We survey beaches and the seabed just off them, and no boat can work safely in the breaking waves between the two. We need an amphibious tracked crawler that drives from the dry beach through the surf and along the seabed, towing an instrument sled.

1. Quantity: four a year. This is a premium product; reliability matters more than price.
2. Environment: salt water, sand and breaking waves, on land and down to 300 m depth.
3. Towing: 500 kgf steady pull at 0.5 m/s or more. The hitch must also stand jerks of 5.6 kN.
4. Speed without the sled: at least 1.2 m/s.
5. Payload: 150 kg of instruments carried on board.
6. Parking: it must hold itself on a 30 degree slope, loaded, with the power off.
7. Obstacles: it must pass over objects 150 mm high between its tracks, and keep its grip on uneven sand bars.
8. Transport: it must fit a covered trailer 3.0 m long, 2.3 m wide and 1.0 m high inside. Mass in air is 680 kg at most, ready to run without payload.
9. Endurance: 1.5 hours at full drive power on one charge.
10. Sled: its tow bar takes one M12 screw. The sled must be free to swing 90 degrees to each side and 30 degrees above level, and the sideways angle must be reported to the operator. The sled also needs a connector with 8 poles for supply and data.
11. Control: from shore over one single-mode optical fibre. The operator needs a view ahead and a view of the sled, with the sled lit.
12. Safety: a person standing beside the crawler must be able to stop it by hand. It must also stop by itself if the link is lost.
13. Service: track tension and track changes must be possible on the beach with hand tools.

## Design

### What the sled asks of each axle
At the brief's limits the loaded crawler weighs 830 kg, or 2.04 kN on each of four track units. The steady tow is 4.9 kN, and I take rolling resistance as a tenth of the weight, 0.8 kN. With the belt running at a radius of 0.2 m, each axle needs 5.7 kN × 0.2 m / 4 = 285 N m. Parking on 30 degrees asks 830 × 9.81 × 0.5 × 0.2 = 814 N m from all brakes together.

### Four rocking tracks, not two long ones
Two long belts on the same wheelbase would lay down about 1.17 m², a ground pressure of 7 kPa. Four short ones have 355 mm between their outer road wheels and lay down 0.47 m², or 17 kPa. The long belts win on soft sand, but on the crest of a bar a rigid track rests on its middle and both ends hang. I choose four units that each rock 15 degrees either way on their axle. The tail wheels stand 27 mm higher than the road wheels, so a sinking track gains length.

The belts are 330 mm wide, at 1,700 mm centres, with the axles 1,420 mm apart.

### One pump feeds two motors in series
A dry electric motor and gearbox on every axle would need four housings, each with a turning seal against 30 bar. Its torque would also be useless whenever its track lifts. Oil avoids both. On each side a 3 kW brushless motor and a 6.3 cm³ gear pump lie in an oil-filled can held 0.3 bar above the sea, so the seals see almost no difference.

The pump feeds two orbital motors of 250 cm³. In parallel they would need twice the flow for the same speed, and the track without grip would take it. In series both must turn.

- **Rated:** 20 N m at the pump gives 175 bar. Each motor gets half: 8.75 N/mm² × 250 cm³ / 2π × 0.85 = 296 N m, against 285 needed.
- **One track gripping alone:** it may take the full 200 bar of the relief valves, 676 N m. Shaft, axle and hub are sized for that: the shaft is rated for 750 N m, and the hub's screws hold 1,080 by friction.
- **Speed:** 3,000 rpm gives 18 l/min, 69 rpm at the sprocket and 1.45 m/s. At full torque 3 kW lasts only to 1,430 rpm, so towing runs at about 0.7 m/s.
- **Brakes:** four spring-applied brakes of 400 N m hold 1,600 N m.

### The axle takes the bending, the motor only torque
A turned aluminium carrier passes through the side rail and holds two taper roller bearings, so the crawler's weight bypasses the hydraulic motor. In a skid turn the track pushes up with 2.04 kN at a lever of 155 mm, and sideways with 0.7 of that at 435 mm: 936 N m. On the 50 mm axle this is 936,000 / 12,270 = 76 N/mm². Tempered 42CrMo4 yields at 550 or more in a bar thick enough for the axle's flange. Fatigue in the ground fillets governs: about 220 here with the peak torque, and 260 on the 40 mm spindle of the track's pivot, against 345.

### Wheels, belt and tension
Each unit has pairs of idlers, road wheels and tail wheels inside the belt. A further pair outside it bends the belt back, so that it wraps more of the sprocket. That pair's 25 mm axle is loaded hardest: 3.3 kN × 109 mm / 1,534 mm³ = 235 N/mm² at peak torque, again in 42CrMo4.

The wheel cores are PBT with glass fibre. It melts at 223 °C and so survives the tyres' cure at 150 °C. Glass-filled polyamide would survive too, but grows about 1 % in water. That is 0.54 mm on the 54 mm bore, and the hub would come loose.

An M12 screw pushes the idlers forward, with 30 mm of take-up and 30 mm back for changing the belt.

### Thirty bar on the dry housings
Each side has its own pack of 14 banks of 40 cells: 14 × 40 × 3.6 V × 3.6 Ah = 7.3 kWh. All 28 banks in one row would be 2,800 mm long, more than the whole crawler. Two bottles of 168 × 7 mm aluminium pipe lie side by side instead. At 300 m the hoop stress is 3 × 84 / 7 = 36 N/mm², and a long pipe of this section buckles at about 12 N/mm² of pressure, four times the load. The electronics bottle lies in the valley between them.

### Frame, deck and hitch
The frame is welded from 100 × 100 × 6 mm 6061 tube, 1,760 × 1,150 mm, and floods freely. Glass-fibre grating hangs under it as the deck. An arm of 50 × 50 × 6 mm tube, bolted to each side rail, reaches out between the tracks and carries a stop button. The hitch is a swivel between two 25 mm plates, on an upright pin in each, with a cross-hinged yoke. An absolute encoder reads the upper pin. Four M12 bolts pass through sleeves in the end tube, which keep it from being crushed.

### Making four a year
Nearly everything is sawn, laser cut, turned or milled and then welded or bolted, so little tooling is needed. The main exceptions are the sprocket pattern and the two tyre moulds. The sprocket is sand cast in ductile iron, parts at its middle plane, has 2 degrees of draft and is machined only at its boss and holes. The track frames are powder-coated S355. Zinc anodes protect frame, track units and electronics bottle.

Belts, motors, pumps, valves, bearings, seals, connectors, cameras and lamps are bought.

### Hoses and cables
Stainless 12 × 1.5 mm tubes run along the rails; at 200 bar they see 20 × 12 / 3 = 80 N/mm². Hoses bent to a radius of 90 mm reach the track motors. Two heavy cables join each battery to the power unit on its side, and plus and minus have different keyways. The fibre and the sled cable leave at the rear.

### Order of assembly and service
The frame is welded in a jig that lines up the carrier bores. Then come compensators, power units, deck, axle units and track units, followed by pipework, saddles, hitch, bottles, stop arms and deck fittings. To change a belt, the idlers go back, the outer and inner arms with their back-bend wheels come off, and the belt slides off sideways.

### Check against the brief
- **Quantity and price:** the processes suit four a year; not costed.
- **300 m depth:** the bottles hold by calculation. The electronics tube sees 36 N/mm² like the pipes, and the battery lids 1.24 × 3 × 84² / 32² = 26, perhaps three times that at a port, against 240. Complete housings and bought fittings are to be pressure tested.
- **Pull:** missed under water, on land to be tested. The drive gives 5.9 kN less 0.9 kN rolling, so 5.0 kN at the hitch at about 0.7 m/s, which leaves little for the water's drag. Grip is open too: 4.9 kN is 0.66 of the weight in air, and under water the crawler is lighter. Bottles, oil cans, belts and grating displace about 200 l, wheels, frames and drives at least 100 more. That leaves 4.5 kN there, so it needs 1.1, and sand gives about 0.7. Cut to 680 kg, the crawler would need 0.74 on land and 1.34 under water. At 0.7 the pull needs 7.0 kN of weight under water, where 3.65 would be left. That means about 390 kg of steel ballast, which with the payload loads the axles nearly half above the 830 kg reckoned here, so they must then be made stronger. Would you accept ballast loaded on the beach, or a lower pull, about 2.6 kN?
- **5.6 kN jerks:** to be tested. As drawn, a plate sees 5,600 × 62 / 5,000 = 69 N/mm² beside its cable hole, against 240, and the pins less, but a jerk steeply upward pries hard on the plates' screws. Moving the hitch back lengthens that lever from 122 to about 450 mm, so webs must join its two plates into a box.
- **Speed:** met, 1.45 m/s.
- **Payload:** to be tested. The bearer under it sees at most 1,470 × 950 / 4 / 6,300 = 55 N/mm², against 240, but the grating and its clamp discs need a load test.
- **Slope:** the brakes hold, 1,600 N m against 900 at the real mass. Grip is to be tested.
- **Obstacles:** met on level ground, 189 mm under the rocking stops. Grip on sand bars is to be tested.
- **Trailer:** met at 2,623 × 2,090 × 874 mm, with the yoke raised and the idlers fully forward. With the hitch moved back it grows to about 2.9 m, which still fits: 1,373 mm ahead of the middle, 1,313 back to a rocked tail, 194 for the yoke and half the tow bar's width.
- **Mass:** missed. I estimate 764 kg with oil, 12 % over. Bearing and axle loads rise by about a tenth. The spindle's fillet then sees about 286 N/mm² of its 345; the bearings' life has to be worked out. The track frames must change to aluminium, with their stainless wheel axles clamped instead of welded, which saves about 60 kg at best. The longer hitch adds about 6 kg, so at least 30 kg more must come off the chassis, deck and oil cans; strength and saving have to be worked out.
- **Endurance:** to be tested. Each pack gives 51 V × 70 A at full power, so 14.5 kWh at 7.1 kW last 2.0 hours, or 1.6 at 80 % discharge. But there is no oil cooler, and the drivers cut back at 70 °C. The oil's heating on land must be worked out, and a cooler added if it gets that far.
- **Sled:** missed in part. M12, 8 poles and the report of the sideways angle, which the encoder sends ashore, are met, and the hitch alone allows 111 degrees to each side with the yoke level, and 35 above level. The swing shrinks as the yoke tilts: at 30 degrees above level the cheeks meet the jaws at about 90 degrees. Past about 70 degrees the tow bar also lies over the tail of a track, which it clears only when nearly level. With the track rocked up, its back-bend wheel stands at 464 mm and the level bar at 432, so the hitch must move back behind the tails, at a cost in trailer length.
- **Control:** met. One fibre and cameras front and rear serve the operator. Two lamps face the sled, and with them alone the view ahead would be dark at depth, so a third stands beside the front camera.
- **Safety:** met. A stop button opens the battery contactors and disables the drivers, and loss of the link opens the contactors. With a single button at the rear, a person beside the tracks would have to step round to reach it, so each side has its own, wired in series. Its knob ends 1,040 mm from the middle, 25 mm outside the belts. However the tracks rock, the belts stay 70 mm from the arm and 120 mm from the knob.
- **Service:** met, with spanners and keys, and a jack to lift the track for a belt change. A broad-footed stand then holds the frame, as a jack can sink in sand; both are to come with each crawler, but aren't in the model yet.

Other weak spots remain. The axle seals see up to 0.46 bar of their 0.5 by calculation; this must be measured with cold oil, and the relief valve set lower if it is more. Track speed is only inferred from the pump motors. A knock in the surf can push a stop knob in, and the crawler then has no power until someone pulls it out by hand. Each knob needs a guard collar, still to be drawn. The wheel caps' snap barbs need a trial.  Long tubes must have their edges dressed by hand.

The model that follows doesn't have what is still to be worked out: the hitch behind the tails, with its webs, tie bolts and cable runs; the lighter track frames, chassis, deck and oil cans; the stop knobs' guard collars; the jack and stand; an oil cooler, if it proves needed; and, if you choose ballast, the stronger axles. All of this holds up its release, as do the sums on the bearings' life and your answer on the pull.

design.py (build123d, millimetres) builds the pieces and their assembly, and ends with product, the parts list, where each made piece names the folder of its shop programs. Its other words: bodies: what moves as one, the first standing still; joins: how the copies of a body hold; joints: a tree, each at 0 in the pose drawn; stops: copies that meet at the end of a range; couples: gears, screws, belts and cables; rolls: how it runs on the floor; cables: drawn only; order: each copy with the way it comes from, and how far; show: about six seconds of the product at work; along: threaded on before the wire is fixed; carries: the load of its use; yearly: how many are made in a year; spec: the ratings, loads, sizes and flows of such a product; drives: what moves each axis; tools: tool points with their payload. Part 1 of 5:

FILE: design.py
"""Four-pod amphibious surf crawler: x to the rear, z up, the left side at -y."""
import math
from collections import defaultdict

from build123d import *


# ---------------------------------------------------------------- stance and fasteners
BASE, GAUGE, AXLE_Z = 1420, 1700, 435
PITCH = {3: 0.5, 4: 0.7, 5: 0.8, 6: 1, 8: 1.25, 10: 1.5, 12: 1.75, 16: 2}  # metric coarse
CLEAR = {3: 3.4, 4: 4.5, 5: 5.5, 6: 6.6, 8: 9, 10: 11, 12: 13.5, 16: 17.5}
DEEP = {3: 8, 4: 10, 5: 12, 6: 14, 8: 18, 10: 24, 12: 28, 16: 32}  # usual depth of a blind thread
PORT_DEEP = {12: 16, 16: 14, 24: 18}
FINE = 1.5  # pitch of all ports and connector threads, ISO 261 fine
HEXAGON = {6: (10, 4, 5.2), 8: (13, 5.3, 6.8), 10: (16, 6.4, 8.4), 12: (18, 7.5, 10.8), 16: (24, 10, 14.8)}  # flats, head, nut
SOCKET = {3: (5.5, 2.5), 4: (7, 3), 5: (8.5, 4), 6: (10, 5), 8: (13, 6), 10: (16, 8), 12: (18, 10), 16: (24, 14)}  # head, key
SEAL_CORD, SEAL_GROOVE, SEAL_DEPTH = 2.5, 3.4, 1.9  # face O-rings, squeezed 24 %
LARGE_CORD, LARGE_GROOVE, LARGE_DEPTH = 3, 4, 2.3  # O-rings of the pressure housings, squeezed 23 %
REAM_STOCK, REAM_RUN_OUT = 0.2, 2
WASHER = {8: (8.4, 16, 1.6), 10: (10.5, 20, 2), 12: (13, 24, 2.5)}  # ISO 7089

# ---------------------------------------------------------------- pod: u along x from the axle, z from the ground, w outward from the belt's middle
SPROCKET_R, IDLER_R, WHEEL_R = 195, 134, 77
HUB_AT, IDLER_AT, TAIL_AT, BEND_AT = (0, AXLE_Z), (-466, 241), (430, 137), (307, 303)
BELT_W, CARCASS, TREAD_H, DRIVE_LUGS, DRIVE_LUG_H = 330, 9, 24, 37, 22  # the lugs have the sprocket's pitch, and the tread repeats with them
ROAD_AT = [(-205 + 177.5 * k, WHEEL_R + CARCASS + TREAD_H) for k in range(3)]
LUG_ROOT, TREAD_DRAFT, TREAD_CROWN, TREAD_EDGE_H = 4, 12, 105, 10  # how deep a lug is rooted; the tread is level to the crown's w, and falls toward the edges
# One repeat of the tread, a broken chevron and a row of knobs: place along the belt and across it, length, width at the root, slant, skew of the ends
TREAD = [(0, 131, 76, 28, -13, 20), (11, 54, 104, 28, -5, 25), (15, -35, 50, 32, 16, -25), (5, -116, 104, 28, 9, -25),
         (43, 90, 72, 30, -14, 35), (52, 22, 60, 30, -16, 35), (49, -76, 86, 34, 11, -35)]
DRIVE_LUG_W, GUIDE_LUG_W = 32, 136
TEETH, TOOTH_T, TOOTH_ROOT, TOOTH_HALF, TOOTH_KNEE = 16, 10, 146, 44, 173
DISC_T, WEB_T, RING_T, RING_R, RING_SLOPE, BOSS_D, SPOKE_PHASE = 12, 8, 16, (140, 176), 8, 136, 78
CAST_DRAFT, CAST_FILLET, CAST_STOCK = 2, 3, 2.5
HOLD_HOLES_R = 159  # four holes in the ring hold the casting on the mill
HUB_PCD, HUB_PILOT, HUB_FLANGE, HUB_HOLE = 110, 52, 134, 12.5  # ATV hub, 4 bolts on 110

SHEET, BEND_R, LIP = 4, 4, 11  # frame plate, its inside radius, straight of a lip
BEAM_W, AXLE_D, WELD_GAP = 50, 25, 0.2
BEAM = [(-400, 160, 6), (-300, 136, 60), (-232, 96, 30), (200, 92, 200), (430, 112), (430, 163), (150, 150), (150, 262),
        (-255, 262, 20), (-290, 245, 30), (-400, 245, 6)]
BEAM_PEAK = [(84, 188), (190, 188), (166, 279, 22), (114, 279, 22)]
SADDLE_R, SADDLE_ARC, TAIL_R, TAIL_ARC = 240, (-130, -72), 165, (-137, -76)
WINDOW_U, WINDOW_Z = (-242, -143), (174, 233)
NOSE_HOLES, NOSE_HOLE_D = [(u, z) for u in (-291, -281) for z in (170, 231)], 4
NOSE_U, NOSE_TOP, NOSE_FLOOR = (-400, -254), 241, 175
BULKHEAD_T, BULKHEAD_Z, TENSION_Z, KEEPER_U = 12, (170, 258), 208, -340
TAKE_UP, SLACK = 30, 30  # the idlers' travel forward for a stretched belt, and back to change it
SLIDER_U, SLIDER_Z, SLIDER_W, SLIDER_EAR = (-425, -286), (180, 240), 45, 26
FOOT_AT, FOOT_SIZE, FOOT_WALL = (-190, 277), (50, 30), 3
A_T, A_INNER_W, A_OUTER_W, A_LOBE = 6, 66, 116, 68
A_BACK = [(-172, 345, 80), (-92, 398, 150), (-58, 470), (67, 445), (80, 370, 200), (104, 292, 80), (168, 274, 12), (185, 188, 10),
          (76, 188, 10), (66, 246, 40), (-2, 357, 12), (-123, 352, 150)]
A_OUTER = [(-218, 250, 4), (-218, 298, 8), (-198, 298), *A_BACK, (-161, 250, 2)]
A_INNER = [(-201, 292), *A_BACK[:-1], (-105, 345, 100), (-148, 292)]
ARCH_AT, ARCH_R, ARCH_ARC = (-10, 196), 164, (98, 136)
WEB_FROM, WEB_SLOPE, WEB_L = (50, 405), -72, 115
POSTS_AT, POST_D, STOP_POST_D, ARM_W = [(140, 252), (118, 212), (160, 210)], 25, 35, 176  # the first post carries the stop peg
OUTER_ARM = [(97, 198, 6), (160, 188), (314, 278), (332, 306, 14), (292, 324), (118, 271), (97, 245, 8)]
INNER_ARM = [(92, 198, 8), (172, 188, 10), (322, 276, 8), (330, 306, 14), (318, 328), (252, 425), (195, 425, 8), (80, 312, 20)]
OUTER_LIPS, INNER_LIPS = (1, 4), (4,)  # the edges that are bent up
POD_ANODE_AT = (ROAD_AT[1][0], 162)  # on the inboard beam side, behind a road wheel; its screws make the contact
BRACKET_AT, BRACKET, BRACKET_L = (222, 340), (30, 50), 20  # an angle on the inner arm
ROCK, PEG_L, PEG_SEAT, BUFFER_D, BUFFER_L, FORK_R = 15, 64, 46, 40, 38, 50
PEG_AT = POSTS_AT[0]
PEG_R, PEG_ANGLE = math.dist(PEG_AT, HUB_AT), math.degrees(math.atan2(PEG_AT[1] - AXLE_Z, PEG_AT[0]))
BUFFER_TURN = ROCK + 2 * math.degrees(math.asin((STOP_POST_D + BUFFER_D) / 4 / PEG_R))
polar = lambda r, angle, at=(0, 0): (at[0] + r * math.cos(math.radians(angle)), at[1] + r * math.sin(math.radians(angle)))
BUFFERS_AT = [polar(PEG_R, PEG_ANGLE + s * BUFFER_TURN) for s in (-1, 1)]

# Turned pieces are half sections of (diameter, z) or (diameter, z, chamfer): up the outside, down the inside.
both_ways = lambda upper: [(d, -z, *edge) for d, z, *edge in upper[::-1]] + upper
WHEEL_W, WHEEL_T, BEND_WHEEL_W = 75, 40, 40
BALL_D, BALL_OD, BALL_B, BALL_Z = 20, 47, 20.6, 3  # double-row bearing 3204
CLIP_Z, CLIP_D, CLIP_W = BALL_Z + BALL_B, 49.5, 1.85  # groove for a DIN 472 circlip 47 x 1.75
BARB_D, BARB_GROOVE, BARB_Z = 47.7, 48, (26.6, 26.6 + CLIP_W)  # the cap snaps into the hub
BALL_BORE, WHEEL_HUB_D, WHEEL_DISH = 46.97, 54, 2  # N7 for the outer ring
WHEEL_SEAL, WHEEL_SEAL_W, WHEEL_SEAL_Z, NOSE_D = (AXLE_D, 42), 9, -8, 52  # cassette seal 25 x 42 x 9, in a nose toward the frame
CORE_PRESS, KNURL_Z, KNURL_BITE = 0.06, (26, 34), 0.15  # the knurl lies beyond the bearing, so that the core doesn't pinch it; the flange takes the guide lugs' push
WHEEL_HUB = [(WHEEL_SEAL[1], WHEEL_SEAL_Z, 0.8), (NOSE_D, WHEEL_SEAL_Z, 0.5), (NOSE_D, 0), (60, 0, 0.3), (60, WHEEL_DISH), (WHEEL_HUB_D, WHEEL_DISH),
             (WHEEL_HUB_D, WHEEL_T, 1), (BALL_BORE, WHEEL_T, 0.8), (BALL_BORE, BARB_Z[1]), (BARB_GROOVE, BARB_Z[1]), (BARB_GROOVE, BARB_Z[0]), (BALL_BORE, BARB_Z[0]),
             (BALL_BORE, CLIP_Z + CLIP_W), (CLIP_D, CLIP_Z + CLIP_W), (CLIP_D, CLIP_Z), (BALL_BORE, CLIP_Z), (BALL_BORE, BALL_Z), (40, BALL_Z),
             (40, WHEEL_SEAL_Z + WHEEL_SEAL_W), (WHEEL_SEAL[1], WHEEL_SEAL_Z + WHEEL_SEAL_W)]
TYRE_T, KEY_H, KEY_Z = 7, 2, (15, 25)  # the tyre is bonded to the whole rim, and a rib keys it as well
tyre_seat = lambda r: [(2 * (r - TYRE_T + up), z) for up, z in ((0, 0), (0, KEY_Z[0]), (KEY_H, KEY_Z[0] + KEY_H), (KEY_H, KEY_Z[1] - KEY_H), (0, KEY_Z[1]), (0, WHEEL_T))]
tyre_section = lambda r: [(2 * r, 0, 3), (2 * r, WHEEL_T, 3), *tyre_seat(r)[::-1]]
wheel_section = lambda r, hub: [(hub - CORE_PRESS, WHEEL_DISH, 0.5), (2 * r - 34, WHEEL_DISH), (2 * r - 26, 0), *tyre_seat(r), (hub - CORE_PRESS, WHEEL_T, 0.5)]
WHEEL_STAR, BEND_STAR, IDLER_STAR = (5, 35, 62, 31, 4), (5, 40, 62, 31, 4), (6, 40, 114, 24, 9)  # pockets: count, inner and outer radius, half angle, corner
WHEEL_BOSS, WHEEL_LAND, WHEEL_RECESS, WHEEL_POCKET = 6, 3, 2, 9  # the boss is a ring round the hub
FINGERS, FINGER_L, FINGER_GAP, CAP_PRY = 6, 8.8, 16, (30, 6, 1.5)  # barbs of 30 degrees in and 34 out, about 130 N; pry notch: radius, width, depth
CAP_SEAL, CAP_PLUG, CAP_PLUG_L, CAP_GROOVE_D, CAP_GROOVE = (43, 2), 46.9, 5, 43.9, (-3.65, -1)  # above its fingers the cap is a plug with an O-ring, squeezed 23 %
CAP_REACH = CAP_PLUG_L + FINGER_L
WHEEL_CAP = [(43.9, -CAP_REACH), (46.4, -CAP_REACH), (BARB_D, -12.7), (BARB_D, -12.3), (CAP_PLUG, -11.7), (CAP_PLUG, CAP_GROOVE[0]), (CAP_GROOVE_D, CAP_GROOVE[0]),
             (CAP_GROOVE_D, CAP_GROOVE[1]), (CAP_PLUG, CAP_GROOVE[1]), (CAP_PLUG, 0), (62, 0), (62, 7), (56, 10), (0, 10), (0, 3), (36, 3), (36, -CAP_PLUG_L), (43.9, -CAP_PLUG_L)]
WHEEL_CAP_FLOOR, HUB_CAP_FLOOR = 6, 5
WHEEL_NOTCHES, HUB_NOTCHES = (10, 15, 22, 1.8), (8, 35, 30, 3.4)  # count, apex radius, half angle, corner
SEAT_W = WHEEL_W + BALL_Z
AXLE_END, BALL_SEAT = SEAT_W + BALL_B - 0.2, BALL_D - 0.02
WHEEL_AXLE = [(0, -AXLE_END), (BALL_SEAT, -AXLE_END, 0.6), (BALL_SEAT, -SEAT_W), (AXLE_D, -SEAT_W, 0.3), (AXLE_D, SEAT_W, 0.3), (BALL_SEAT, SEAT_W),
              (BALL_SEAT, AXLE_END, 0.6), (0, AXLE_END)]
# The back-bend wheels: z counts outward from a wheel's inner face
BEND_BALL_D, BEND_BALL_OD, BEND_BALL_B, BEND_BALL_Z, BEND_BORE, BEND_HUB_D = 30, 55, 19, 4, 54.97, 64  # double-row bearing 3006, in N7
BEND_MIDDLE, BEND_SEAL_Z, BEND_CLIP_D, BEND_CLIP_W = 35, -9, 58, 2.15  # cassette seal 35 x 55 x 9; groove for a DIN 472 circlip 55 x 2
BEND_BALL_END, POST_SEAL_Z = BEND_BALL_Z + BEND_BALL_B, WHEEL_T - WHEEL_SEAL_W
BEND_HUB = [(BEND_BORE, BEND_SEAL_Z, 0.8), (BEND_HUB_D, BEND_SEAL_Z, 0.5), (BEND_HUB_D, 0), (70, 0, 0.3), (70, WHEEL_DISH), (BEND_HUB_D, WHEEL_DISH), (BEND_HUB_D, WHEEL_T, 1),
            (WHEEL_SEAL[1], WHEEL_T, 0.8), (WHEEL_SEAL[1], POST_SEAL_Z - 2), (48, POST_SEAL_Z - 2), (48, BEND_BALL_END), (BEND_BORE, BEND_BALL_END), (BEND_BORE, BEND_BALL_Z),
            (BEND_CLIP_D, BEND_BALL_Z), (BEND_CLIP_D, BEND_BALL_Z - BEND_CLIP_W), (BEND_BORE, BEND_BALL_Z - BEND_CLIP_W)]
BEND_SEAT, BEND_GROOVE_D, BEND_GROOVE_W, BEND_LAND = BEND_BALL_D - 0.02, 28.6, 1.6, 3.7  # groove for a DIN 471 circlip 30 x 1.5
BEND_SHOULDER, BEND_GROOVE = BEND_WHEEL_W + BEND_BALL_Z, (BEND_WHEEL_W + BEND_BALL_END, BEND_WHEEL_W + BEND_BALL_END + BEND_GROOVE_W)
# At 676 N m and 1 kN of pretension each wheel takes 3.3 kN, one way only: 240 N/mm2 in the plain bar where it leaves its sleeve, against a yield of 650; 135 at the rated torque.
BEND_LEAD, BEND_SLEEVE_BORE, BEND_SLEEVE_END = (0.4, 2), AXLE_D + 0.05, BEND_GROOVE[0] + BEND_LAND  # the bar's ends lead the seals on
BEND_AXLE = both_ways([(AXLE_D, ARM_W - BEND_LEAD[1]), (AXLE_D - 2 * BEND_LEAD[0], ARM_W), (0, ARM_W)])
BEND_SLEEVE = both_ways([(BEND_MIDDLE, BEND_SHOULDER, 0.8), (BEND_SEAT, BEND_SHOULDER), (BEND_SEAT, BEND_GROOVE[0]), (BEND_GROOVE_D, BEND_GROOVE[0]),
                         (BEND_GROOVE_D, BEND_GROOVE[1]), (BEND_SEAT, BEND_GROOVE[1]), (BEND_SEAT, BEND_SLEEVE_END, 0.5), (BEND_SLEEVE_BORE, BEND_SLEEVE_END, 0.3)])
STOP_PEG = [(CLEAR[16], 0), (STOP_POST_D, 0, 0.5), (STOP_POST_D, PEG_L, 2), (26, PEG_L), (26, PEG_SEAT), (CLEAR[16], PEG_SEAT)]

# ---------------------------------------------------------------- axle unit and pod pivot; v is the distance from the middle plane
# Taper roller bearings: bore, outside, width, the cup's width, the largest fillet that the cone clears, and the rollers' count, diameter and lean.
PIVOT_BEARING, OUTER_BEARING, INNER_BEARING = (40, 68, 19, 14.5, 1, 22, 6.6, 12.4), (50, 72, 15, 12, 0.6, 29, 5.2, 11.8), (45, 68, 15, 12, 0.6, 27, 5.2, 11)  # 32008, 32910, 32909
CONE_D, _, CONE_T, _, CONE_R = PIVOT_BEARING[:5]
LIP_D, LIP_OD, LIP_W, SLEEVE_OD = 60, 80, 13, 63  # cassette seal 60 x 80 x 13: its lips run on its own hardened sleeve
SHIM = (40.1, 50, 1)  # DIN 988; measured and picked for each pair of bearings, 1 to 1.7 thick, to give 0.03 to 0.08 end play
CONE_SEAT, CUP_SEAT, HOUSING_D, HOUSING_W, HOUSING_L, HOUSING_BACKS = 40.015, 67.97, 96, 45, 77, (35, 56)  # the cones sit on m5, the cups in N7
HOUSING = [(LIP_OD, 0, 1), (HOUSING_D, 0, 0.5), (HOUSING_D, HOUSING_L, 3), (CUP_SEAT, HOUSING_L, 0.5), (CUP_SEAT, HOUSING_BACKS[1]), (60, HOUSING_BACKS[1]),
           (60, HOUSING_BACKS[0]), (CUP_SEAT, HOUSING_BACKS[0]), (CUP_SEAT, LIP_W + 1, 0.5), (LIP_OD, LIP_W + 1)]  # the weld in its large chamfer is dressed flush
PIVOT_BACKS = [HOUSING_W + back for back in HOUSING_BACKS]
PILOT_SEAL, PILOT_GROOVE, SPINDLE_FLANGE, SPINDLE_SHOULDER = 48, (-13, -13 + SEAL_GROOVE), DISC_T / 2 + 12, PIVOT_BACKS[0] - CONE_T
# A skid turn bends the spindle with 744 N m: 118 N/mm2, 260 in the ground fillet, against a fatigue limit of 345.
SPINDLE = [(0, -16), (51.95, -16, 1), (51.95, PILOT_GROOVE[0]), (48.2, PILOT_GROOVE[0]), (48.2, PILOT_GROOVE[1]), (51.95, PILOT_GROOVE[1]), (51.95, DISC_T / 2),
           (HUB_FLANGE, DISC_T / 2, 0.5), (HUB_FLANGE, SPINDLE_FLANGE, 0.5), (66, SPINDLE_FLANGE), (LIP_D, SPINDLE_FLANGE + 3), (LIP_D, SPINDLE_SHOULDER, 1.5),
           (CONE_SEAT, SPINDLE_SHOULDER), (CONE_SEAT, 119, 1), (0, 119)]
HUB_CAP = [(56, 0, 0.5), (128, 0, 0.5), (128, HUB_CAP_FLOOR), (124, HUB_CAP_FLOOR + 4), (76, 24), (0, 24), (0, 18), (56, 18)]
CAP_SCREW_R, AXLE_SEAL = 56, 72
CARRIER_V, CARRIER_L, CARRIER_BACKS, OUTER_CUP_SEAT = 475, 236, (60, 205), 71.97
SPIGOT_D, SPIGOT_L, CARRIER_SEAL, CARRIER_GROOVE = 79.97, 10, 76, (-7, -7 + SEAL_GROOVE)  # it centres the motor plate and seals in its bore, whatever the rail's width
CARRIER_FLANGE, CARRIER_FLANGE_Z = 146, (100, 112)
PAD_REACH = 62  # a flat on the flange and a chamfer on the motor plate end here, 8 from the end tube, whose welds have a leg of 6
CARRIER = [(CUP_SEAT, -SPIGOT_L, 0.5), (SPIGOT_D, -SPIGOT_L, 0.5), (SPIGOT_D, CARRIER_GROOVE[0]), (76.2, CARRIER_GROOVE[0]), (76.2, CARRIER_GROOVE[1]),
           (SPIGOT_D, CARRIER_GROOVE[1]), (SPIGOT_D, CARRIER_FLANGE_Z[0]), *[(CARRIER_FLANGE, z, 0.5) for z in CARRIER_FLANGE_Z], (HOUSING_D, CARRIER_FLANGE_Z[1]),
           (HOUSING_D, CARRIER_L, 1), (LIP_OD, CARRIER_L, 1), (LIP_OD, CARRIER_L - LIP_W - 1), (OUTER_CUP_SEAT, CARRIER_L - LIP_W - 1, 0.5),
           (OUTER_CUP_SEAT, CARRIER_BACKS[1]), (60, CARRIER_BACKS[1]), (60, CARRIER_BACKS[0]), (CUP_SEAT, CARRIER_BACKS[0])]
CARRIER_BOLTS = [(52 * a, 33 * b) for a in (-1, 1) for b in (-1, 1)]
DRIVE_V, HUB_V = 468, 730
HUB_L = (GAUGE - DISC_T) / 2 - HUB_V
SPLINE_TEETH, SPLINE_PITCH_D, SPLINE_FLANK, MOTOR_SHAFT = 14, 29.6, 24, (31.7, 14, 56)  # ANSI B92.1, 1 1/4 inch, 12/24 pitch, side fit; shank, teeth from and to
SPLINE_SHAFT, SPLINE_SOCKET, SOCKET_BORE, SOCKET_L = (26.8, 31.3, 3.27), (26.8, 32, 3.38), 27.6, 36  # root, tip, width; 68 N/mm2 on the flanks at 676 N m
INNER_SEAT, OUTER_SEAT, AXLE_SHIM, AXLE_GROOVE_D = 45.015, 50.015, (45.1, 55, 2), 42.5  # m5; the shim is ground to give 0.03 to 0.08 end play; DIN 471 circlip 45 x 1.75
INNER_BACK, AXLE_SHOULDER = CARRIER_V + CARRIER_BACKS[0] - INNER_BEARING[2] - DRIVE_V, CARRIER_V + CARRIER_BACKS[1] + OUTER_BEARING[2] - DRIVE_V
AXLE_GROOVE = (INNER_BACK - AXLE_SHIM[2] - CLIP_W, INNER_BACK - AXLE_SHIM[2])
AXLE_FLANGE, AXLE_FLANGE_Z, AXLE_PILOT_L = 120, (HUB_V - DRIVE_V - 16, HUB_V - DRIVE_V), 5
DRIVE_L = AXLE_FLANGE_Z[1] + AXLE_PILOT_L
# Axle and flange are one piece. A skid turn bends it with 936 N m at the shoulder: 76 N/mm2, 220 in the ground fillet with the peak torque, against 345.
DRIVE_AXLE = [(SOCKET_BORE, 0, 1), (44.8, 0, 1), (44.8, AXLE_GROOVE[0]), (AXLE_GROOVE_D, AXLE_GROOVE[0]), (AXLE_GROOVE_D, AXLE_GROOVE[1]), (44.8, AXLE_GROOVE[1]),
              (44.8, INNER_BACK - 1), (INNER_SEAT, INNER_BACK), (INNER_SEAT, 70), (48, 76), (48, 206), (OUTER_SEAT, 210), (OUTER_SEAT, AXLE_SHOULDER), (LIP_D, AXLE_SHOULDER, 1.5),
              (LIP_D, AXLE_FLANGE_Z[0] - 2.5), (LIP_D + 5, AXLE_FLANGE_Z[0]), *[(AXLE_FLANGE, z, 0.5) for z in AXLE_FLANGE_Z], (HUB_PILOT - 0.05, AXLE_FLANGE_Z[1]),
              (HUB_PILOT - 0.05, DRIVE_L, 1), (0, DRIVE_L), (0, 44), (33, 44), (33, SOCKET_L), (SOCKET_BORE, SOCKET_L)]
# Eight M10 at 18 kN keep the hub's joint shut to 2570 N m against 865, and hold 1080 N m of torque by friction.
AXLE_SCREWS = [polar(50, SPOKE_PHASE + 45 * (k + 0.5)) for k in range(8)]
HUB_T, HUB_WAIST, HUB_FILLET, HUB_WEB = 12, 68, 4, (AXLE_PILOT_L + 1, 14)
HUB = [(HUB_PILOT, 0, 0.5), (AXLE_FLANGE, 0, 0.5), (AXLE_FLANGE, HUB_T), (HUB_WAIST, HUB_T), (HUB_WAIST, HUB_L - HUB_T), (HUB_FLANGE, HUB_L - HUB_T), (HUB_FLANGE, HUB_L, 0.5),
       (HUB_PILOT + 2, HUB_L), (HUB_PILOT, HUB_L - 2.8), (HUB_PILOT, HUB_WEB[1]), (0, HUB_WEB[1]), (0, HUB_WEB[0]), (HUB_PILOT, HUB_WEB[0])]  # the mouth leads the pilot's O-ring in at 20 degrees
MOTOR_PLATE, MOTOR_BORE = (132, 96, 28), 62
RAIL_BORES = {1: 80.4, -1: 82}  # the outer wall alone locates the spigot, with room for what welding draws
PLATE_SEAT, PLATE_SEAT_L, PLATE_LEAD = 80, SPIGOT_L + 2, (0.9, 30)  # the plate bears on the rail alone; lead-in for the O-ring: width, angle
SAE_PILOT, SAE_DEEP, SAE_HOLES = 82.55, 6.1, [(-53.2, 0), (53.2, 0)]  # SAE A two-bolt flange
MOTOR_V, MOTOR_PORT, MOTOR_L = CARRIER_V - MOTOR_PLATE[2], (24, 52, -55), 216
DRAIN_PORT, BRAKE_PORT = (0, 26), (0, -5)  # in the motor's end; the drain is uppermost, so that air leaves
LIMITER_T, LIMITER_V = 12, CARRIER_V + CARRIER_FLANGE_Z[1]
END_PLATE_T = 8
END_PLATE = [(CLEAR[16], 0), (50, 0, 0.5), (50, END_PLATE_T, 0.5), (CLEAR[16], END_PLATE_T)]
PIVOT_SPACER_L = PIVOT_BACKS[1] - PIVOT_BACKS[0] - SHIM[2]
PIVOT_SPACER = [(40.2, 0), (47, 0, 0.3), (47, PIVOT_SPACER_L, 0.3), (40.2, PIVOT_SPACER_L)]

# ---------------------------------------------------------------- chassis
TUBE, TUBE_WALL, TUBE_R = 100, 6, 3
LENGTH, WIDTH = 1760, 1150
DECK_Z, FLOOR_Z = AXLE_Z + TUBE / 2, AXLE_Z - TUBE / 2
RAIL_V, RAIL_L, END_X = (WIDTH - TUBE) / 2, LENGTH - 2 * TUBE, (LENGTH - TUBE) / 2
CROSS, CROSS_WALL, CROSS_L, HEAD_WAY = 50, 5, WIDTH - 2 * TUBE, 15  # the feet's screws bear inside the top wall
CLIP_H, CLIP_REACH = 7, 14  # clips for the front camera's cable and the tether's deck lead
TETHER_V, EYE_AT, EYE_HOLES, EYE_T = 256, (850, 190), 22, 4  # the tether's plug, and the eye that takes its pull
GRATING_CLAMP_T = 3
GRATING_T, MESH, PANEL, GRATING_X, GRATING_V = 25, 40, LENGTH // 4, (-740, -540, -340, -100, 100, 340, 540, 740), 540
BEARER, BEARER_WALL, BEARER_X = 40, 4, (-PANEL - 8, 8, PANEL + 8)  # over the seams: each bolt stands in one panel and its disc holds both
FLOOR_BOLTS_Y, FLOOR_END_X = (-340, -100, 100, 340), 820
# The tubes flood and drain freely; each drain stands over a cell of the grating
DRAIN_X, DRAIN_V, DRAIN_D, VENT_X, VENT_Z, VENT_D, BEARER_DRAINS = (140, 420, 740), 500, 20, 620, 38, 8, (-420, -180, 180, 420)
END_HOLES, END_HOLE_D = [(s * v, 36) for s in (-1, 1) for v in (530, 565)], 5
ANODE_X, ANODE_HOLES = 302, 17
TIE_BOLTS = [(80 * a, 25 * b) for a in (-1, 1) for b in (-1, 1)]  # through hitch, end tube and saddle, about the axle height
SLEEVE_D, SLEEVE_WALL, SLEEVE_HOLE = 20, 3, 20.25  # keeps the tie bolts from crushing the end tube
SADDLE_T, SADDLE_HALF, SADDLE_Z = 12, 245, (392, 608)
POST_SIZE, POST_WALL, POST_L, POST_X, POST_EYE = (100, 40), 6, 40, 794, 87
POST_FEET, POST_SCREWS, LAMP_V, CAMERA_V = [(26, -11), (26, 11)], 13, 515, 320
POST_SLOT = 10  # open to the top: a unit drops in with its moulded lead
# On each side an arm reaches out between the tracks, clear of both belts at full rock, with a post for the stop button on its end
STOP_AT, STOP_FOOT, STOP_FOOT_T = (-80, 980), 90, 6  # the post's x and v
STOP_SCREWS = [(35 * a, 35 * b) for a in (-1, 1) for b in (-1, 1)]
STOP_ARM_L = STOP_AT[1] + POST_SIZE[1] - WIDTH / 2 - STOP_FOOT_T

# ---------------------------------------------------------------- battery bottles: tube 168 x 7
BOTTLE_V, BOTTLE_Z, PIPE_D, PIPE_WALL, FLANGE_D, FLANGE_X, FLANGE_T, FLANGE_BLEND = 122, 643, 168, 7, 228, 780, 24, 4
NECK_L, WELD_BEVEL, PIPE_BORE, SEAL_BORE = 60, 5, PIPE_D - 2 * PIPE_WALL, 152  # the butt weld lies well away from the seal faces, and is dressed flush
PIPE_L, LID_X, LID_T, LID_SPIGOT, LID_PLUG = 2 * (FLANGE_X - NECK_L), FLANGE_X + FLANGE_T, 18, 14, 151.8
# The seal bore has a lead-in of 20 degrees for the O-ring, and behind it a ramp of 14 that lifts the stack's skids on their way out.
FLANGE = [(PIPE_BORE, -NECK_L), (PIPE_D, -NECK_L, WELD_BEVEL), (PIPE_D, 0), (FLANGE_D, 0, 1), (FLANGE_D, FLANGE_T, 0.5), (SEAL_BORE + 2.2, FLANGE_T),
          (SEAL_BORE, FLANGE_T - 3), (SEAL_BORE, 8), (PIPE_BORE, 4)]
LID = [(0, -LID_SPIGOT), (LID_PLUG, -LID_SPIGOT, 1), (LID_PLUG, -10), (147.4, -10), (147.4, -6), (LID_PLUG, -6), (LID_PLUG, 0), (FLANGE_D, 0, 0.5),
       (FLANGE_D, LID_T, 1.5), (0, LID_T)]
LID_SEAL, SPIGOT_SEAL, LID_BOLT_R, STACK_DEEP = 168, 147, 100, 18
LID_BOLTS = [polar(LID_BOLT_R, 30 * k) for k in range(12)]
SADDLE_SCREWS = [polar(LID_BOLT_R, a) for a in (225, 315)]
JACK_HOLES = [polar(LID_BOLT_R, a) for a in (105, 285)]  # two of its own screws push a lid off its seal
LID_POWER, LID_SIGNAL = [(-24, 32), (-24, -32)], [(22, 56), (22, -56)]  # plus, then minus
RELAY_AT, RELAY_EARS, RELAY = (-30, 0), 15, (20, 20, 22)
CONTACTOR_AT, CONTACTOR_EARS, FUSE_AT, FUSE_EARS, PROBE_AT = (42, 0), 31, (-58, 0), 17, (-6, 64)
RIDGE, RIDGE_WALL, RIDGE_L, RIDGE_X, RIDGE_Z = 50, 5, 106, 722, 116.7
WEDGE_T, WEDGE_H, WEDGE_HALF, WEDGE_Z = 25, 45, 120, 720  # its flanks lie on the ridges of both bottles
WEDGE_X, WEDGE_FOOT = FLANGE_X - SADDLE_T - WEDGE_T / 2, BOTTLE_V - (BOTTLE_Z + RIDGE_Z - WEDGE_Z)
STUD_L, STUD_BLOCK, STUD_BLOCK_Z = 220, (WEDGE_T, 40, 30), 600  # the wedge's stud stands in a block on the saddle
MOUNT_V, MOUNT_BASE, MOUNT_EYE, MOUNT_D, MOUNT_W, PRONG, KNOB_REACH = 52, (WEDGE_T - 1, 40, 5), 22, 20, 15, 3, 36
BANKS, BANK_PITCH, BANK_Z, BOARD_T, BANK_BOARD_D, STACK_HOLE = 14, 100, 130, 1.6, 116, 10.5
CELL_RINGS, CELL_D, CELL_L, LINK_R = [(20, 59.5), (13, 40.6), (7, 21.6)], 18.2, 65, 64  # 18650 cells
DISC_R, SKID_R, BANK_FLOOR, SPACER_D = 72, 75.6, 3, 22
LEAD_R, LEAD_WAYS, LEAD_SLOT, LEAD_LOBE = 72, (120, 240), (10, 4.4), (13, 7.2)  # closed slots, degrees by width, keep the return lead off the banks and the pipe
COLLECTOR_D, BAND_R, BAND_T, BAND_H, BAND_ARC = 130, 68.7, 1, 80, (1, 359)  # an insulating band round each bank covers its cells and the edges of its plates
LINK_FUSE, LINK_FUSE_R, LINK_FUSE_WAY = (22, 50, 24), 34, 300  # in the return, where it leaves the last bank
SPACER_L = BANK_PITCH - BANK_FLOOR - BOARD_T
SPACER = [(STACK_HOLE, 0), (SPACER_D, 0, 0.5), (SPACER_D, SPACER_L, 0.5), (STACK_HOLE, SPACER_L)]

# ---------------------------------------------------------------- electronics bottle
POD_D, POD_WALL, POD_X, POD_CAP_T, POD_SCREW_Z = 152.4, 6.35, (127, 493), 12, -8
POD_Z = BOTTLE_Z + math.sqrt((PIPE_D / 2 + POD_D / 2 + 4) ** 2 - BOTTLE_V ** 2)
POD_GROOVES, POD_SPIGOT, POD_SCREW_DEEP = (-31, -24), 34, 12
POD_L, POD_BORE, POD_PLUG, POD_GROOVE, POD_SEAL = POD_X[1] - POD_X[0], 140.2, 140.1, 135.6, 135
POD_RELIEF, POD_RELIEF_L, POD_TAPER_L = 142.5, 14, 4  # the O-rings, 141.6 across, pass the screw holes untouched and go in on 16 degrees
POD_SEAT = [(POD_BORE, POD_L / 2 - POD_SPIGOT - 2), (POD_BORE, POD_L / 2 - POD_RELIEF_L - POD_TAPER_L), (POD_RELIEF, POD_L / 2 - POD_RELIEF_L), (POD_RELIEF, POD_L / 2)]
POD_STEP = POD_RELIEF - 0.2
POD_BAND_D, POD_BAND_L = 151.6, 22  # each end is skimmed true
POD_CAP = [(0, -POD_SPIGOT), (POD_PLUG, -POD_SPIGOT, 1), *[p for z in POD_GROOVES for p in ((POD_PLUG, z), (POD_GROOVE, z), (POD_GROOVE, z + 4), (POD_PLUG, z + 4))],
           (POD_PLUG, 1 - POD_RELIEF_L), (POD_STEP, 1 - POD_RELIEF_L, 0.5), (POD_STEP, 0), (POD_D, 0, 0.3), (POD_D, POD_CAP_T, 1.5), (0, POD_CAP_T)]
POD_PRY, POD_PRY_SIZE = [polar(78, a) for a in (135, 315)], (12, 3)  # a screwdriver levers a cap off its seals
POD_PORTS, POD_POWER, POD_PROBE_AT = [polar(48, 170 + 36 * k) for k in range(8)], polar(46, 118), (0, -63)
POD_FRONT_USERS = {"kill plug": 150, "left stop": 70, "right stop": 110, "tether": 270, "front camera": 310, "front lamp": 350, "vent": 30}
POD_FRONT_PORTS = {user: polar(44, angle) for user, angle in POD_FRONT_USERS.items()}
CRADLE_T, CRADLE_X, BAND_X = 20, (170, 440), 322
TRAY_T, TRAY_L, TRAY_W, TRAY_NECK, TRAY_DROP, TRAY_FOOT, TRAY_SCREWS = 5, 279, 116, (44, 50), 8, 30, [(-12, 12), (12, 12)]
TRAY_NOSE, TRAY_TONGUE, TRAY_BEND = (70, 228), 50, 8  # width and start of the part under the attitude unit; width of the tongue; inside radius
REST_T, REST_D, REST_PADS, REST_PAD_D, REST_REACH, REST_WAY, REST_RELIEF = 12, 137, 8, 24, 70.5, 22, 10  # a rubber rest on the tongue, its pads squeezed 0.65 in the bore
BOARD_SIZE, BOARD_AT, STANDOFF = (140, 90), 145, 10
BOARD_HOLES = [(65 * a, 40 * b) for a in (-1, 1) for b in (-1, 1)]
BOARD_PLUGS = {"Left bottle": (9, -64, 33, 270), "Right bottle": (9, -64, -13, 270), "Left driver": (4, -64, 4, 270), "Right driver": (4, -55, 4, 270),
               "Left lamp": (2, -30, 39, 0), "Right lamp": (2, -12, 39, 0), "Encoder": (4, -48, -39, 0), "Sled": (4, -32, -39, 0), "Rear camera": (4, -16, -39, 0),
               "Kill plug": (2, 64, 30, 270), "Multiplexer": (8, 0, -39, 0), "Attitude unit": (4, 64, 4, 270),
               "Left stop": (5, 64, 21, 270), "Right stop": (5, 64, -11, 270), "Front lamp": (2, 6, 39, 0), "Leak probe": (2, 64, -28, 270)}  # JST XH: poles, pin 1, way of the row
MUX_AT, MUX_HOLES, IMU_AT, IMU_HOLES = 145, [(-45, 0), (45, 0)], 255, [(0, -27), (0, 27)]

# ---------------------------------------------------------------- power units; the local z runs to the rear from the manifold's back
UNIT_V, UNIT_X, SQUARE, MANIFOLD_T, PLATE_T, UNIT_L = 348, -48, 256, 50, 16, 318
UNIT_Z = DECK_Z + SQUARE / 2
CAN_D, CAN_WALL, CAN_SEAT, CAN_PLAY, CAN_SEAL, OPENING = 240, 8, 3, 0.3, 229, 212
CAN_L = UNIT_L - 2 * (PLATE_T - CAN_SEAT)
CAN = [(CAN_D - 2 * CAN_WALL, 0, 0.3), (CAN_D, 0, 0.5), (CAN_D, CAN_L, 0.5), (CAN_D - 2 * CAN_WALL, CAN_L, 0.3)]
TIE_RODS, UNIT_FEET = [(102 * a, 102 * b) for a in (-1, 1) for b in (-1, 1)], 60
CROSS_X = (UNIT_X - MANIFOLD_T / 2, UNIT_X + UNIT_L - PLATE_T / 2)
PUMP_PORT, WORK_PORTS, TANK_PORTS, BLEED_PORTS = 26, (57, -68), [(-54, 0), (54, 0)], [(-26, 93), (26, 93)]
PUMP_L, PUMP_SCREWS, SHAFT_D, PUMP_SEAL = 68, [(23 * a, 36 * b) for a in (-1, 1) for b in (-1, 1)], 19, 14
PUMP_DOWELS, PUMP_DOWEL = [(-25, 0), (25, 0)], (6, 16)  # in a hole and a slot of the pump; with the stand's spigot they put both shafts in line
PUMP_WAYS, BRAKE_WAY_D = [(0, -PUMP_PORT), (0, PUMP_PORT)], 8
# A load-holding cartridge goes in from above and one from below, each between a pump port and its work port. The piston between their noses opens the return side.
CAVITY_L, CAVITY_MOUTH, HOLDING_L, HOLDING_SUNK, HOLDING_WINDOW = 94, 32, 91, 1, (54, 76)  # M24 x 1.5; the head seats in the countersunk mouth
HOLDING_HEAD = CAVITY_MOUTH - 2 * HOLDING_SUNK
PILOT_D, PILOT_BORE_L, PILOT_L, PILOT_PINS, PILOT_STROKE, PISTON_SEAL = 20, 160, 16, (5, 54), 10, 16
# Beside the pump two check valves with strainers draw from the can; a plugged way from the edge leads from each to a pump port.
SUCTION_X, SUCTION_WAY_D = 45, 8  # M16 x 1.5
SUCTION_AT = [(SUCTION_X, y) for _, y in PUMP_WAYS]
RELIEF_D, RELIEF_L, RELIEF_SCREWS = 76, 78, [(24 * a, 14 * b) for a in (-1, 1) for b in (-1, 1)]
STAND_L, STAND_WINDOW, OIL_WAY_D, PUMP_WAY_D, DRIVER_DEEP, FOOT_DEEP = 152, 108, 24, 10, 7, 17
STAND_SEAT, STAND_SPIGOT = (140, 126, 3.5), 3  # a ring groove in the manifold: outside, inside, depth
STAND = [(128, -STAND_SPIGOT, 0.5), (STAND_SEAT[0] - 0.1, -STAND_SPIGOT, 0.5), (STAND_SEAT[0] - 0.1, 0), (170, 0, 0.5), (170, 10, 0.5), (140, 10), (140, STAND_L, 1),
         (80, STAND_L, 0.5), (80, STAND_L - 12), (128, STAND_L - 12)]  # IEC B14 C120 face
STAND_SCREWS, MOTOR_SCREWS = [polar(77.5, 45 + 90 * k) for k in range(4)], [polar(50, 45 + 90 * k) for k in range(4)]
COUPLING_D, COUPLING_L, COUPLING_GAP, COUPLING_KEY, JAWS = 55, 30, 18, (6, 12.3), 4  # jaw coupling, size 24
UNIT_POWER, UNIT_SIGNAL, UNIT_PLUGS, DRIVER_SCREWS = [(-78, 42), (-78, -42)], (88, 0), [(82, 44), (82, -44)], [(0, -72), (0, 72)]
LINE_D, LINE_WALL, LINE_R, LINE_V, LINK_V, LINE_Z, CLAMP_X = 12, 1.5, 24, 531, 560, 501, 470
LINE_END, LINK_END, NUT_FLATS, HOSE_R = 520, 575, 22, 90  # staggered, for a spanner on the ISO 8434-1 nuts; EN 857 hose of bore 8 bends to 85
DRAIN_R, BRAKE_R = 75, 35  # thermoplastic hoses, SAE 100R7
LINE_X = UNIT_X - MANIFOLD_T - 6
RISER_OUT, RISER_TEE = 60, 36
FEED_X, FEED_Z = UNIT_X - MANIFOLD_T - RISER_OUT - 14, UNIT_Z + BLEED_PORTS[0][1] + RISER_TEE
FEED_TEE_X, TEE_SOCKET, STRAINER_L = -295, 16, 80
FEED_L = FEED_X - FEED_TEE_X - TEE_SOCKET
front_line = lambda s: [(LINE_X, s * UNIT_V, UNIT_Z + WORK_PORTS[0]), (-172, s * UNIT_V, UNIT_Z + WORK_PORTS[0]),
                        (-172, s * LINE_V, UNIT_Z + WORK_PORTS[0]), (-172, s * LINE_V, LINE_Z), (-LINE_END, s * LINE_V, LINE_Z)]
REAR_DROP = (LINE_V - UNIT_V, LINE_Z - UNIT_Z - WORK_PORTS[1])
REAR_LINE = [(LINE_X, 0, 0), (-152, 0, 0), (-152, math.hypot(*REAR_DROP), 0), (LINE_END, math.hypot(*REAR_DROP), 0)]
GAUGE_X, GAUGE_TILT = -405, 25
SPRING_POT_AT, SPRING_POT_D, SPRING_POT_ENDS = (392, 443), 104, (-17, 263)  # the compensator lies along the rail: v and z, ends from the gauge
POT_CLAMPS_X, POT_CLAMP_EARS, POT_CLAMP_FOOT = (-325, -185), 24, 4

# ---------------------------------------------------------------- tow hitch
TOW_X, TOW_Z, HITCH_W, HITCH_H, BACK_T, JAW_T, TONGUE = 1022, 432, 224, 180, 20, 25, 35
JAW_REACH = TOW_X - LENGTH / 2 - BACK_T
JAW = [(-JAW_REACH, -HITCH_W / 2), (14 - JAW_REACH, -HITCH_W / 2, 6), (-62, -TONGUE, 30), (0, -TONGUE), (0, TONGUE), (-62, TONGUE, 30),
       (14 - JAW_REACH, HITCH_W / 2, 6), (-JAW_REACH, HITCH_W / 2)]
CABLE_HOLE, CABLE_HOLE_D, COUNTERBORE = (-67, -15), 24, (17.5, 10.5)
JAW_SCREWS, ENCODER_SCREWS = (-65, 0, 65), [polar(30.5, 45 + 90 * k) for k in range(4)]
BUSH_D, BUSH_OD, BUSH_L, BUSH_FLANGE = 25, 28, 21.5, 1.5
SWIVEL = (56, 2 * TONGUE - 0.2, HITCH_H - 2 * JAW_T - 2 * BUSH_FLANGE - 0.2)
PIN_D, PIN_SPIGOT, PIN_REACH, PIN_SLOT, PIN_LOCK = 24.97, 12, 31, 4, 7  # the journal goes on into the swivel and takes the bending; a set screw locks it
PIN = [(0, -PIN_REACH), (16, -PIN_REACH, 1.2), (16, -PIN_SPIGOT - 4), (13, -PIN_SPIGOT - 4), (13, -PIN_SPIGOT), (PIN_D, -PIN_SPIGOT, 0.5), (PIN_D, BUSH_L, 0.8), (0, BUSH_L)]
CHEEK_T, CHEEK_R, YOKE_HALF, YOKE_DROP, YOKE_T, YOKE_SCREWS, YOKE_DEEP = 20, 38, 95, 145, 25, 72, 18
CHEEK = [(-CHEEK_R, 0), (-CHEEK_R, -122, 35), (-YOKE_HALF, -122), (-YOKE_HALF, -YOKE_DROP), (YOKE_HALF, -YOKE_DROP), (YOKE_HALF, -122),
         (CHEEK_R, -122, 35), (CHEEK_R, 0)]
CHEEK_V, CHEEK_HOLES = TONGUE + BUSH_FLANGE, [polar(30, 90 * k) for k in range(4)]
CHEEK_EDGE, CHEEK_RECESS = 1.5, (38, 3)
TOW_YAW, TOW_PITCH = 111, (-9, 125)
# A dowel in each cheek runs in a track in the swivel's side, whose end stops the yoke 13 degrees short of the encoder
STOP_DOWEL, STOP_DEEP, STOP_R, STOP_ANGLE, TRACK_W, TRACK_DEEP = (12, 20), 12, 27, -45, 14, 7
TRACK_ARC = (STOP_ANGLE + TOW_PITCH[0] - 2, STOP_ANGLE + TOW_PITCH[1] - math.degrees((TRACK_W - STOP_DOWEL[0]) / 2 / STOP_R))

CHEEK_DOWELS = [polar(STOP_R, a) for a in (STOP_ANGLE, 180 - STOP_ANGLE)]  # one hole for each side that a cheek may serve

UP, DOWN = (Align.CENTER, Align.CENTER, Align.MIN), (Align.CENTER, Align.CENTER, Align.MAX)


# ================================================================ sketches and holes
def rounded(corners):
    """A polygon whose corners (x, y, r) are rounded."""
    with BuildSketch() as flat:
        Polygon(*[c[:2] for c in corners], align=None)
        for x, y, r in (c for c in corners if len(c) == 3):
            fillet(flat.vertices().sort_by_distance((x, y, 0))[0], r)
    return flat.sketch


def chamfered(section):
    """The (radius, z) points of a half section, with its chamfers."""
    points, out = [Vector(p[0] / 2, p[1]) for p in section], []
    for k, p in enumerate(points):
        near = (points[k - 1], points[(k + 1) % len(points)])
        out += [p + (q - p).normalized() * section[k][2] for q in near] if len(section[k]) == 3 else [p]
    return [(round(p.X, 4), round(p.Y, 4)) for p in out]


def half(section):
    with BuildSketch(Plane.XZ) as flat:
        Polygon(*chamfered(section), align=None)
    return flat.sketch


def facing(point, way):
    """A place whose z points along way, with its y upright where it can be."""
    way = Vector(way).normalized()
    return Plane(point, (1, 0, 0) if abs(way.Z) > 0.999 else Vector(0, 0, 1).cross(way), way).location


def on(points, z=0, way=1):
    """Places at height z whose own z points up (1) or down (-1)."""
    return [facing((x, y, z), (0, 0, way)) for x, y in points]


def drilled(d, depth, point=False):
    """The room of a hole that runs down from z = 0."""
    with BuildPart() as room:
        revolve(half([(0, -depth - point * 0.3 * d), (d, -depth), (d, 0), (0, 0)]), Axis.Z)
    return room.part


def tapped(d, depth=0, pitch=None, through=0, point=False):
    """The room of a tapped hole: the drill goes three pitches further, or on to the depth through."""
    depth, pitch = depth or (PORT_DEEP if pitch else DEEP)[d], pitch or PITCH[d]
    core, floor = d - pitch, through or depth + 3 * pitch
    with BuildPart() as room:
        revolve(half([(0, -floor - (point or not through) * 0.3 * core), (core, -floor), (core, -depth), (d, -depth), (d, 0), (0, 0)]), Axis.Z)
    return room.part


def reamed(d, depth):
    """The room of a dowel's hole: the drill goes on past the reamer."""
    core, floor = d - REAM_STOCK, depth + REAM_RUN_OUT
    return turned([(0, -floor - 0.3 * core), (core, -floor), (core, -depth), (d, -depth), (d, 0), (0, 0)])


def circles(piece, d, z):
    """The round edges of that diameter at that height."""
    return piece.edges().filter_by(lambda e: e.geom_type == GeomType.CIRCLE and abs(e.radius - d / 2) < 0.005 and abs(e.arc_center.Z - z) < 0.005)


def sink(room, places):
    """Takes a hole's room out of the piece being built, at each place."""
    add([at * room for at in places], mode=Mode.SUBTRACT)


def seal_groove(bore, cord, width, z, way=1, at=(0, 0)):
    with BuildSketch(Plane(facing((*at, z), (0, 0, way)))) as groove:
        Circle((bore + cord + width) / 2)
        Circle((bore + cord - width) / 2, mode=Mode.SUBTRACT)
    return groove.sketch


def notches(count, apex, half_angle, corner, reach, z):
    """V notches round a cap, open to its rim."""
    spread = (reach - apex) * math.tan(math.radians(half_angle))
    with BuildSketch(Plane.XY.offset(z)) as flat:
        with PolarLocations(0, count, 180 / count):
            add(rounded([(apex, 0, corner), (reach, -spread), (reach, spread)]))
    return flat.sketch


def box_section(w, h, wall, r, plane):
    with BuildSketch(plane) as flat:
        RectangleRounded(w, h, r)
        Rectangle(w - 2 * wall, h - 2 * wall, mode=Mode.SUBTRACT)
    return flat.sketch


def bend_section(radius, t, angle, leg, plane):
    """A bend that leaves the plane's origin along x, turns toward y and ends in a straight leg; the sheet lies from y = 0 to t."""
    centre = (0, t + radius)
    inner, outer, way = polar(radius, angle - 90, centre), polar(radius + t, angle - 90, centre), Vector(polar(leg, angle))
    with BuildSketch(plane) as flat:
        with BuildLine():
            CenterArc(centre, radius, -90, angle)
            CenterArc(centre, radius + t, -90, angle)
            Polyline(inner, Vector(inner) + way, Vector(outer) + way, outer)
            Line((0, 0), (0, t))
        make_face()
    return flat.sketch


def turned(section):
    with BuildPart() as piece:
        revolve(half(section), Axis.Z)
    return piece.part


def tube(d, wall, length):
    with BuildPart() as piece:
        with BuildSketch():
            Circle(d / 2)
            Circle(d / 2 - wall, mode=Mode.SUBTRACT)
        extrude(amount=length / 2, both=True)
    return piece.part


# ================================================================ pod frame: powder-coated steel, welded
def post_holes():
    with BuildSketch() as flat:
        for at, d in zip(POSTS_AT, (STOP_POST_D, POST_D, POST_D)):
            with Locations(at):
                Circle(d / 2 + WELD_GAP)
    return flat.sketch


POD_ANODE_SCREWS = [(POD_ANODE_AT[0] + e * ANODE_HOLES, POD_ANODE_AT[1]) for e in (-1, 1)]


def make_beam_side():
    with BuildPart() as side:
        with BuildSketch() as flat:
            add(rounded(BEAM))
            with Locations(HUB_AT):
                Circle(SADDLE_R, mode=Mode.SUBTRACT)
            add(rounded([(150, 120), (430, 120), (430, 163), (330, 200), (150, 240)]))
            with Locations(BEND_AT):
                Circle(TAIL_R, mode=Mode.SUBTRACT)
            add(rounded(BEAM_PEAK))
            with Locations(*ROAD_AT, TAIL_AT):
                Circle(27)
                Circle(AXLE_D / 2 + WELD_GAP, mode=Mode.SUBTRACT)
            add(post_holes(), mode=Mode.SUBTRACT)
            with Locations(*NOSE_HOLES):
                Circle(NOSE_HOLE_D / 2, mode=Mode.SUBTRACT)
            add(rounded([(WINDOW_U[0], WINDOW_Z[0], 8), (WINDOW_U[1], WINDOW_Z[0], 8), (WINDOW_U[1], WINDOW_Z[1], 18), (WINDOW_U[0], WINDOW_Z[1], 8)]), mode=Mode.SUBTRACT)
        extrude(amount=SHEET)
        sink(drilled(6, SHEET), on(POD_ANODE_SCREWS, SHEET))  # M6
    return side.part


def rolled_strap(radius, arc, width, t=SHEET):
    """A strip rolled about z, from the x axis on."""
    with BuildPart() as strap:
        with BuildSketch(Plane.XZ):
            with Locations((radius, 0)):
                Rectangle(t, width, align=(Align.MIN, Align.CENTER))
        revolve(axis=Axis.Z, revolution_arc=arc[1] - arc[0])
    return strap.part


INSIDE_W, A_GAP = 2 * (BEAM_W - SHEET), A_OUTER_W - A_INNER_W - A_T
SADDLE_STRAP, TAIL_STRAP, ARCH_STRAP = (SADDLE_R + 1, SADDLE_ARC, INSIDE_W), (TAIL_R + 1, TAIL_ARC, INSIDE_W), (ARCH_R, ARCH_ARC, A_GAP)


def make_saddle_strap():
    return rolled_strap(*SADDLE_STRAP)


def make_tail_strap():
    return rolled_strap(*TAIL_STRAP)


def make_arch_strap():
    return rolled_strap(*ARCH_STRAP)


def make_nose_plate():
    """Roof and floor of the slider's guide; the floor's hole is a drain."""
    with BuildPart() as plate:
        Box(NOSE_U[1] - NOSE_U[0], INSIDE_W, SHEET, align=(Align.MIN, Align.CENTER, Align.MIN))
        sink(drilled(CLEAR[10], SHEET), on([(KEEPER_U - NOSE_U[0], 0)], SHEET))
    return plate.part


def make_bulkhead():
    with BuildPart() as plate:
        Box(INSIDE_W, BULKHEAD_Z[1] - BULKHEAD_Z[0], BULKHEAD_T, align=(Align.CENTER, Align.MIN, Align.MIN))
        sink(drilled(12, BULKHEAD_T), on([(0, TENSION_Z - BULKHEAD_Z[0])], BULKHEAD_T))  # M12
    return plate.part


def make_foot_tube():
    with BuildPart() as foot:
        extrude(box_section(*FOOT_SIZE, FOOT_WALL, TUBE_R, Plane.XY), amount=BEAM_W + A_OUTER_W)
    return foot.part


def a_plate(outline):
    with BuildSketch() as flat:
        add(rounded(outline))
        with Locations(HUB_AT):
            Circle(A_LOBE)
            Circle(HOUSING_D / 2 + WELD_GAP, mode=Mode.SUBTRACT)
        add(post_holes(), mode=Mode.SUBTRACT)
    return flat.sketch


CAP_SCREWS = [polar(CAP_SCREW_R, 360 * (k + 0.5) / HUB_NOTCHES[0]) for k in range(HUB_NOTCHES[0])]


def make_outer_a_plate():
    with BuildPart() as plate:
        extrude(a_plate(A_OUTER), amount=A_T)
        sink(drilled(5, A_T), on([(u, AXLE_Z + z) for u, z in CAP_SCREWS], A_T))  # M5
    return plate.part


def make_inner_a_plate():
    with BuildPart() as plate:
        extrude(a_plate(A_INNER), amount=A_T)
    return plate.part


def make_leg_web():
    with BuildPart() as web:
        Box(WEB_L, A_GAP, SHEET, align=(Align.MIN, Align.CENTER, Align.MIN))
    return web.part


def make_pivot_housing():
    return turned(HOUSING)


def make_arm_post():
    with BuildPart() as post:
        Cylinder(POST_D / 2, 2 * ARM_W)
        sink(tapped(10), on([(0, 0)], ARM_W) + on([(0, 0)], -ARM_W, -1))
    return post.part


def make_stop_post():
    with BuildPart() as post:
        Cylinder(STOP_POST_D / 2, 2 * ARM_W)
        sink(tapped(10), on([(0, 0)], ARM_W))
        sink(tapped(16), on([(0, 0)], -ARM_W, -1))
    return post.part


def make_wheel_axle():
    with BuildPart() as axle:
        revolve(half(WHEEL_AXLE), Axis.Z)
        sink(tapped(12), on([(0, 0)], AXLE_END) + on([(0, 0)], -AXLE_END, -1))
    return axle.part


def slider_cheek():
    """A cheek below the bend, with the ear that carries the idlers' axle."""
    under = SLIDER_Z[1] - SHEET - BEND_R
    with BuildSketch() as flat:
        add(rounded([(SLIDER_U[1], SLIDER_Z[0]), (SLIDER_U[1], under), (IDLER_AT[0], under), (IDLER_AT[0] - 22, under - 5), (IDLER_AT[0] + 12, SLIDER_Z[0], 20)]))
        with Locations(IDLER_AT):
            Circle(SLIDER_EAR)
            Circle(AXLE_D / 2 + WELD_GAP, mode=Mode.SUBTRACT)
    return flat.sketch


def slider_web():
    with BuildSketch() as flat:
        with Locations((SLIDER_U[0], 0)):
            Rectangle(SLIDER_U[1] - SLIDER_U[0], 2 * (SLIDER_W - SHEET - BEND_R), align=(Align.MIN, Align.CENTER))
        with Locations((KEEPER_U + (TAKE_UP - SLACK) / 2, 0)):
            RectangleRounded(TAKE_UP + SLACK + 10, 12, 3, mode=Mode.SUBTRACT)  # the keeper bolt ends the travel both ways
    return flat.sketch


def make_slider():
    flat_half = SLIDER_W - SHEET - BEND_R
    with BuildPart() as slider:
        extrude(Pos(0, 0, SLIDER_Z[1] - SHEET) * slider_web(), amount=SHEET)
        extrude(Plane.XZ.offset(-SLIDER_W) * slider_cheek(), amount=SHEET)
        extrude(bend_section(BEND_R, SHEET, 90, 1, Plane((SLIDER_U[1], flat_half, SLIDER_Z[1]), (0, 1, 0), (-1, 0, 0))), amount=SLIDER_U[1] - SLIDER_U[0])
        mirror(about=Plane.XZ)
    return slider.part


def make_thrust_plate():
    with BuildPart() as plate:
        Box(2 * (SLIDER_W - SHEET), SLIDER_Z[1] - SHEET - BEND_R - SLIDER_Z[0] - 2, BULKHEAD_T, align=(Align.CENTER, Align.MIN, Align.MIN))
    return plate.part


def arm_web(outline, peg):
    with BuildSketch() as flat:
        add(rounded(outline))
        with Locations(*POSTS_AT):
            Circle(CLEAR[10] / 2, mode=Mode.SUBTRACT)
        with Locations(BEND_AT):
            Circle(6.25, mode=Mode.SUBTRACT)
        if peg:
            with Locations(PEG_AT):
                Circle(CLEAR[16] / 2, mode=Mode.SUBTRACT)
    return flat.sketch
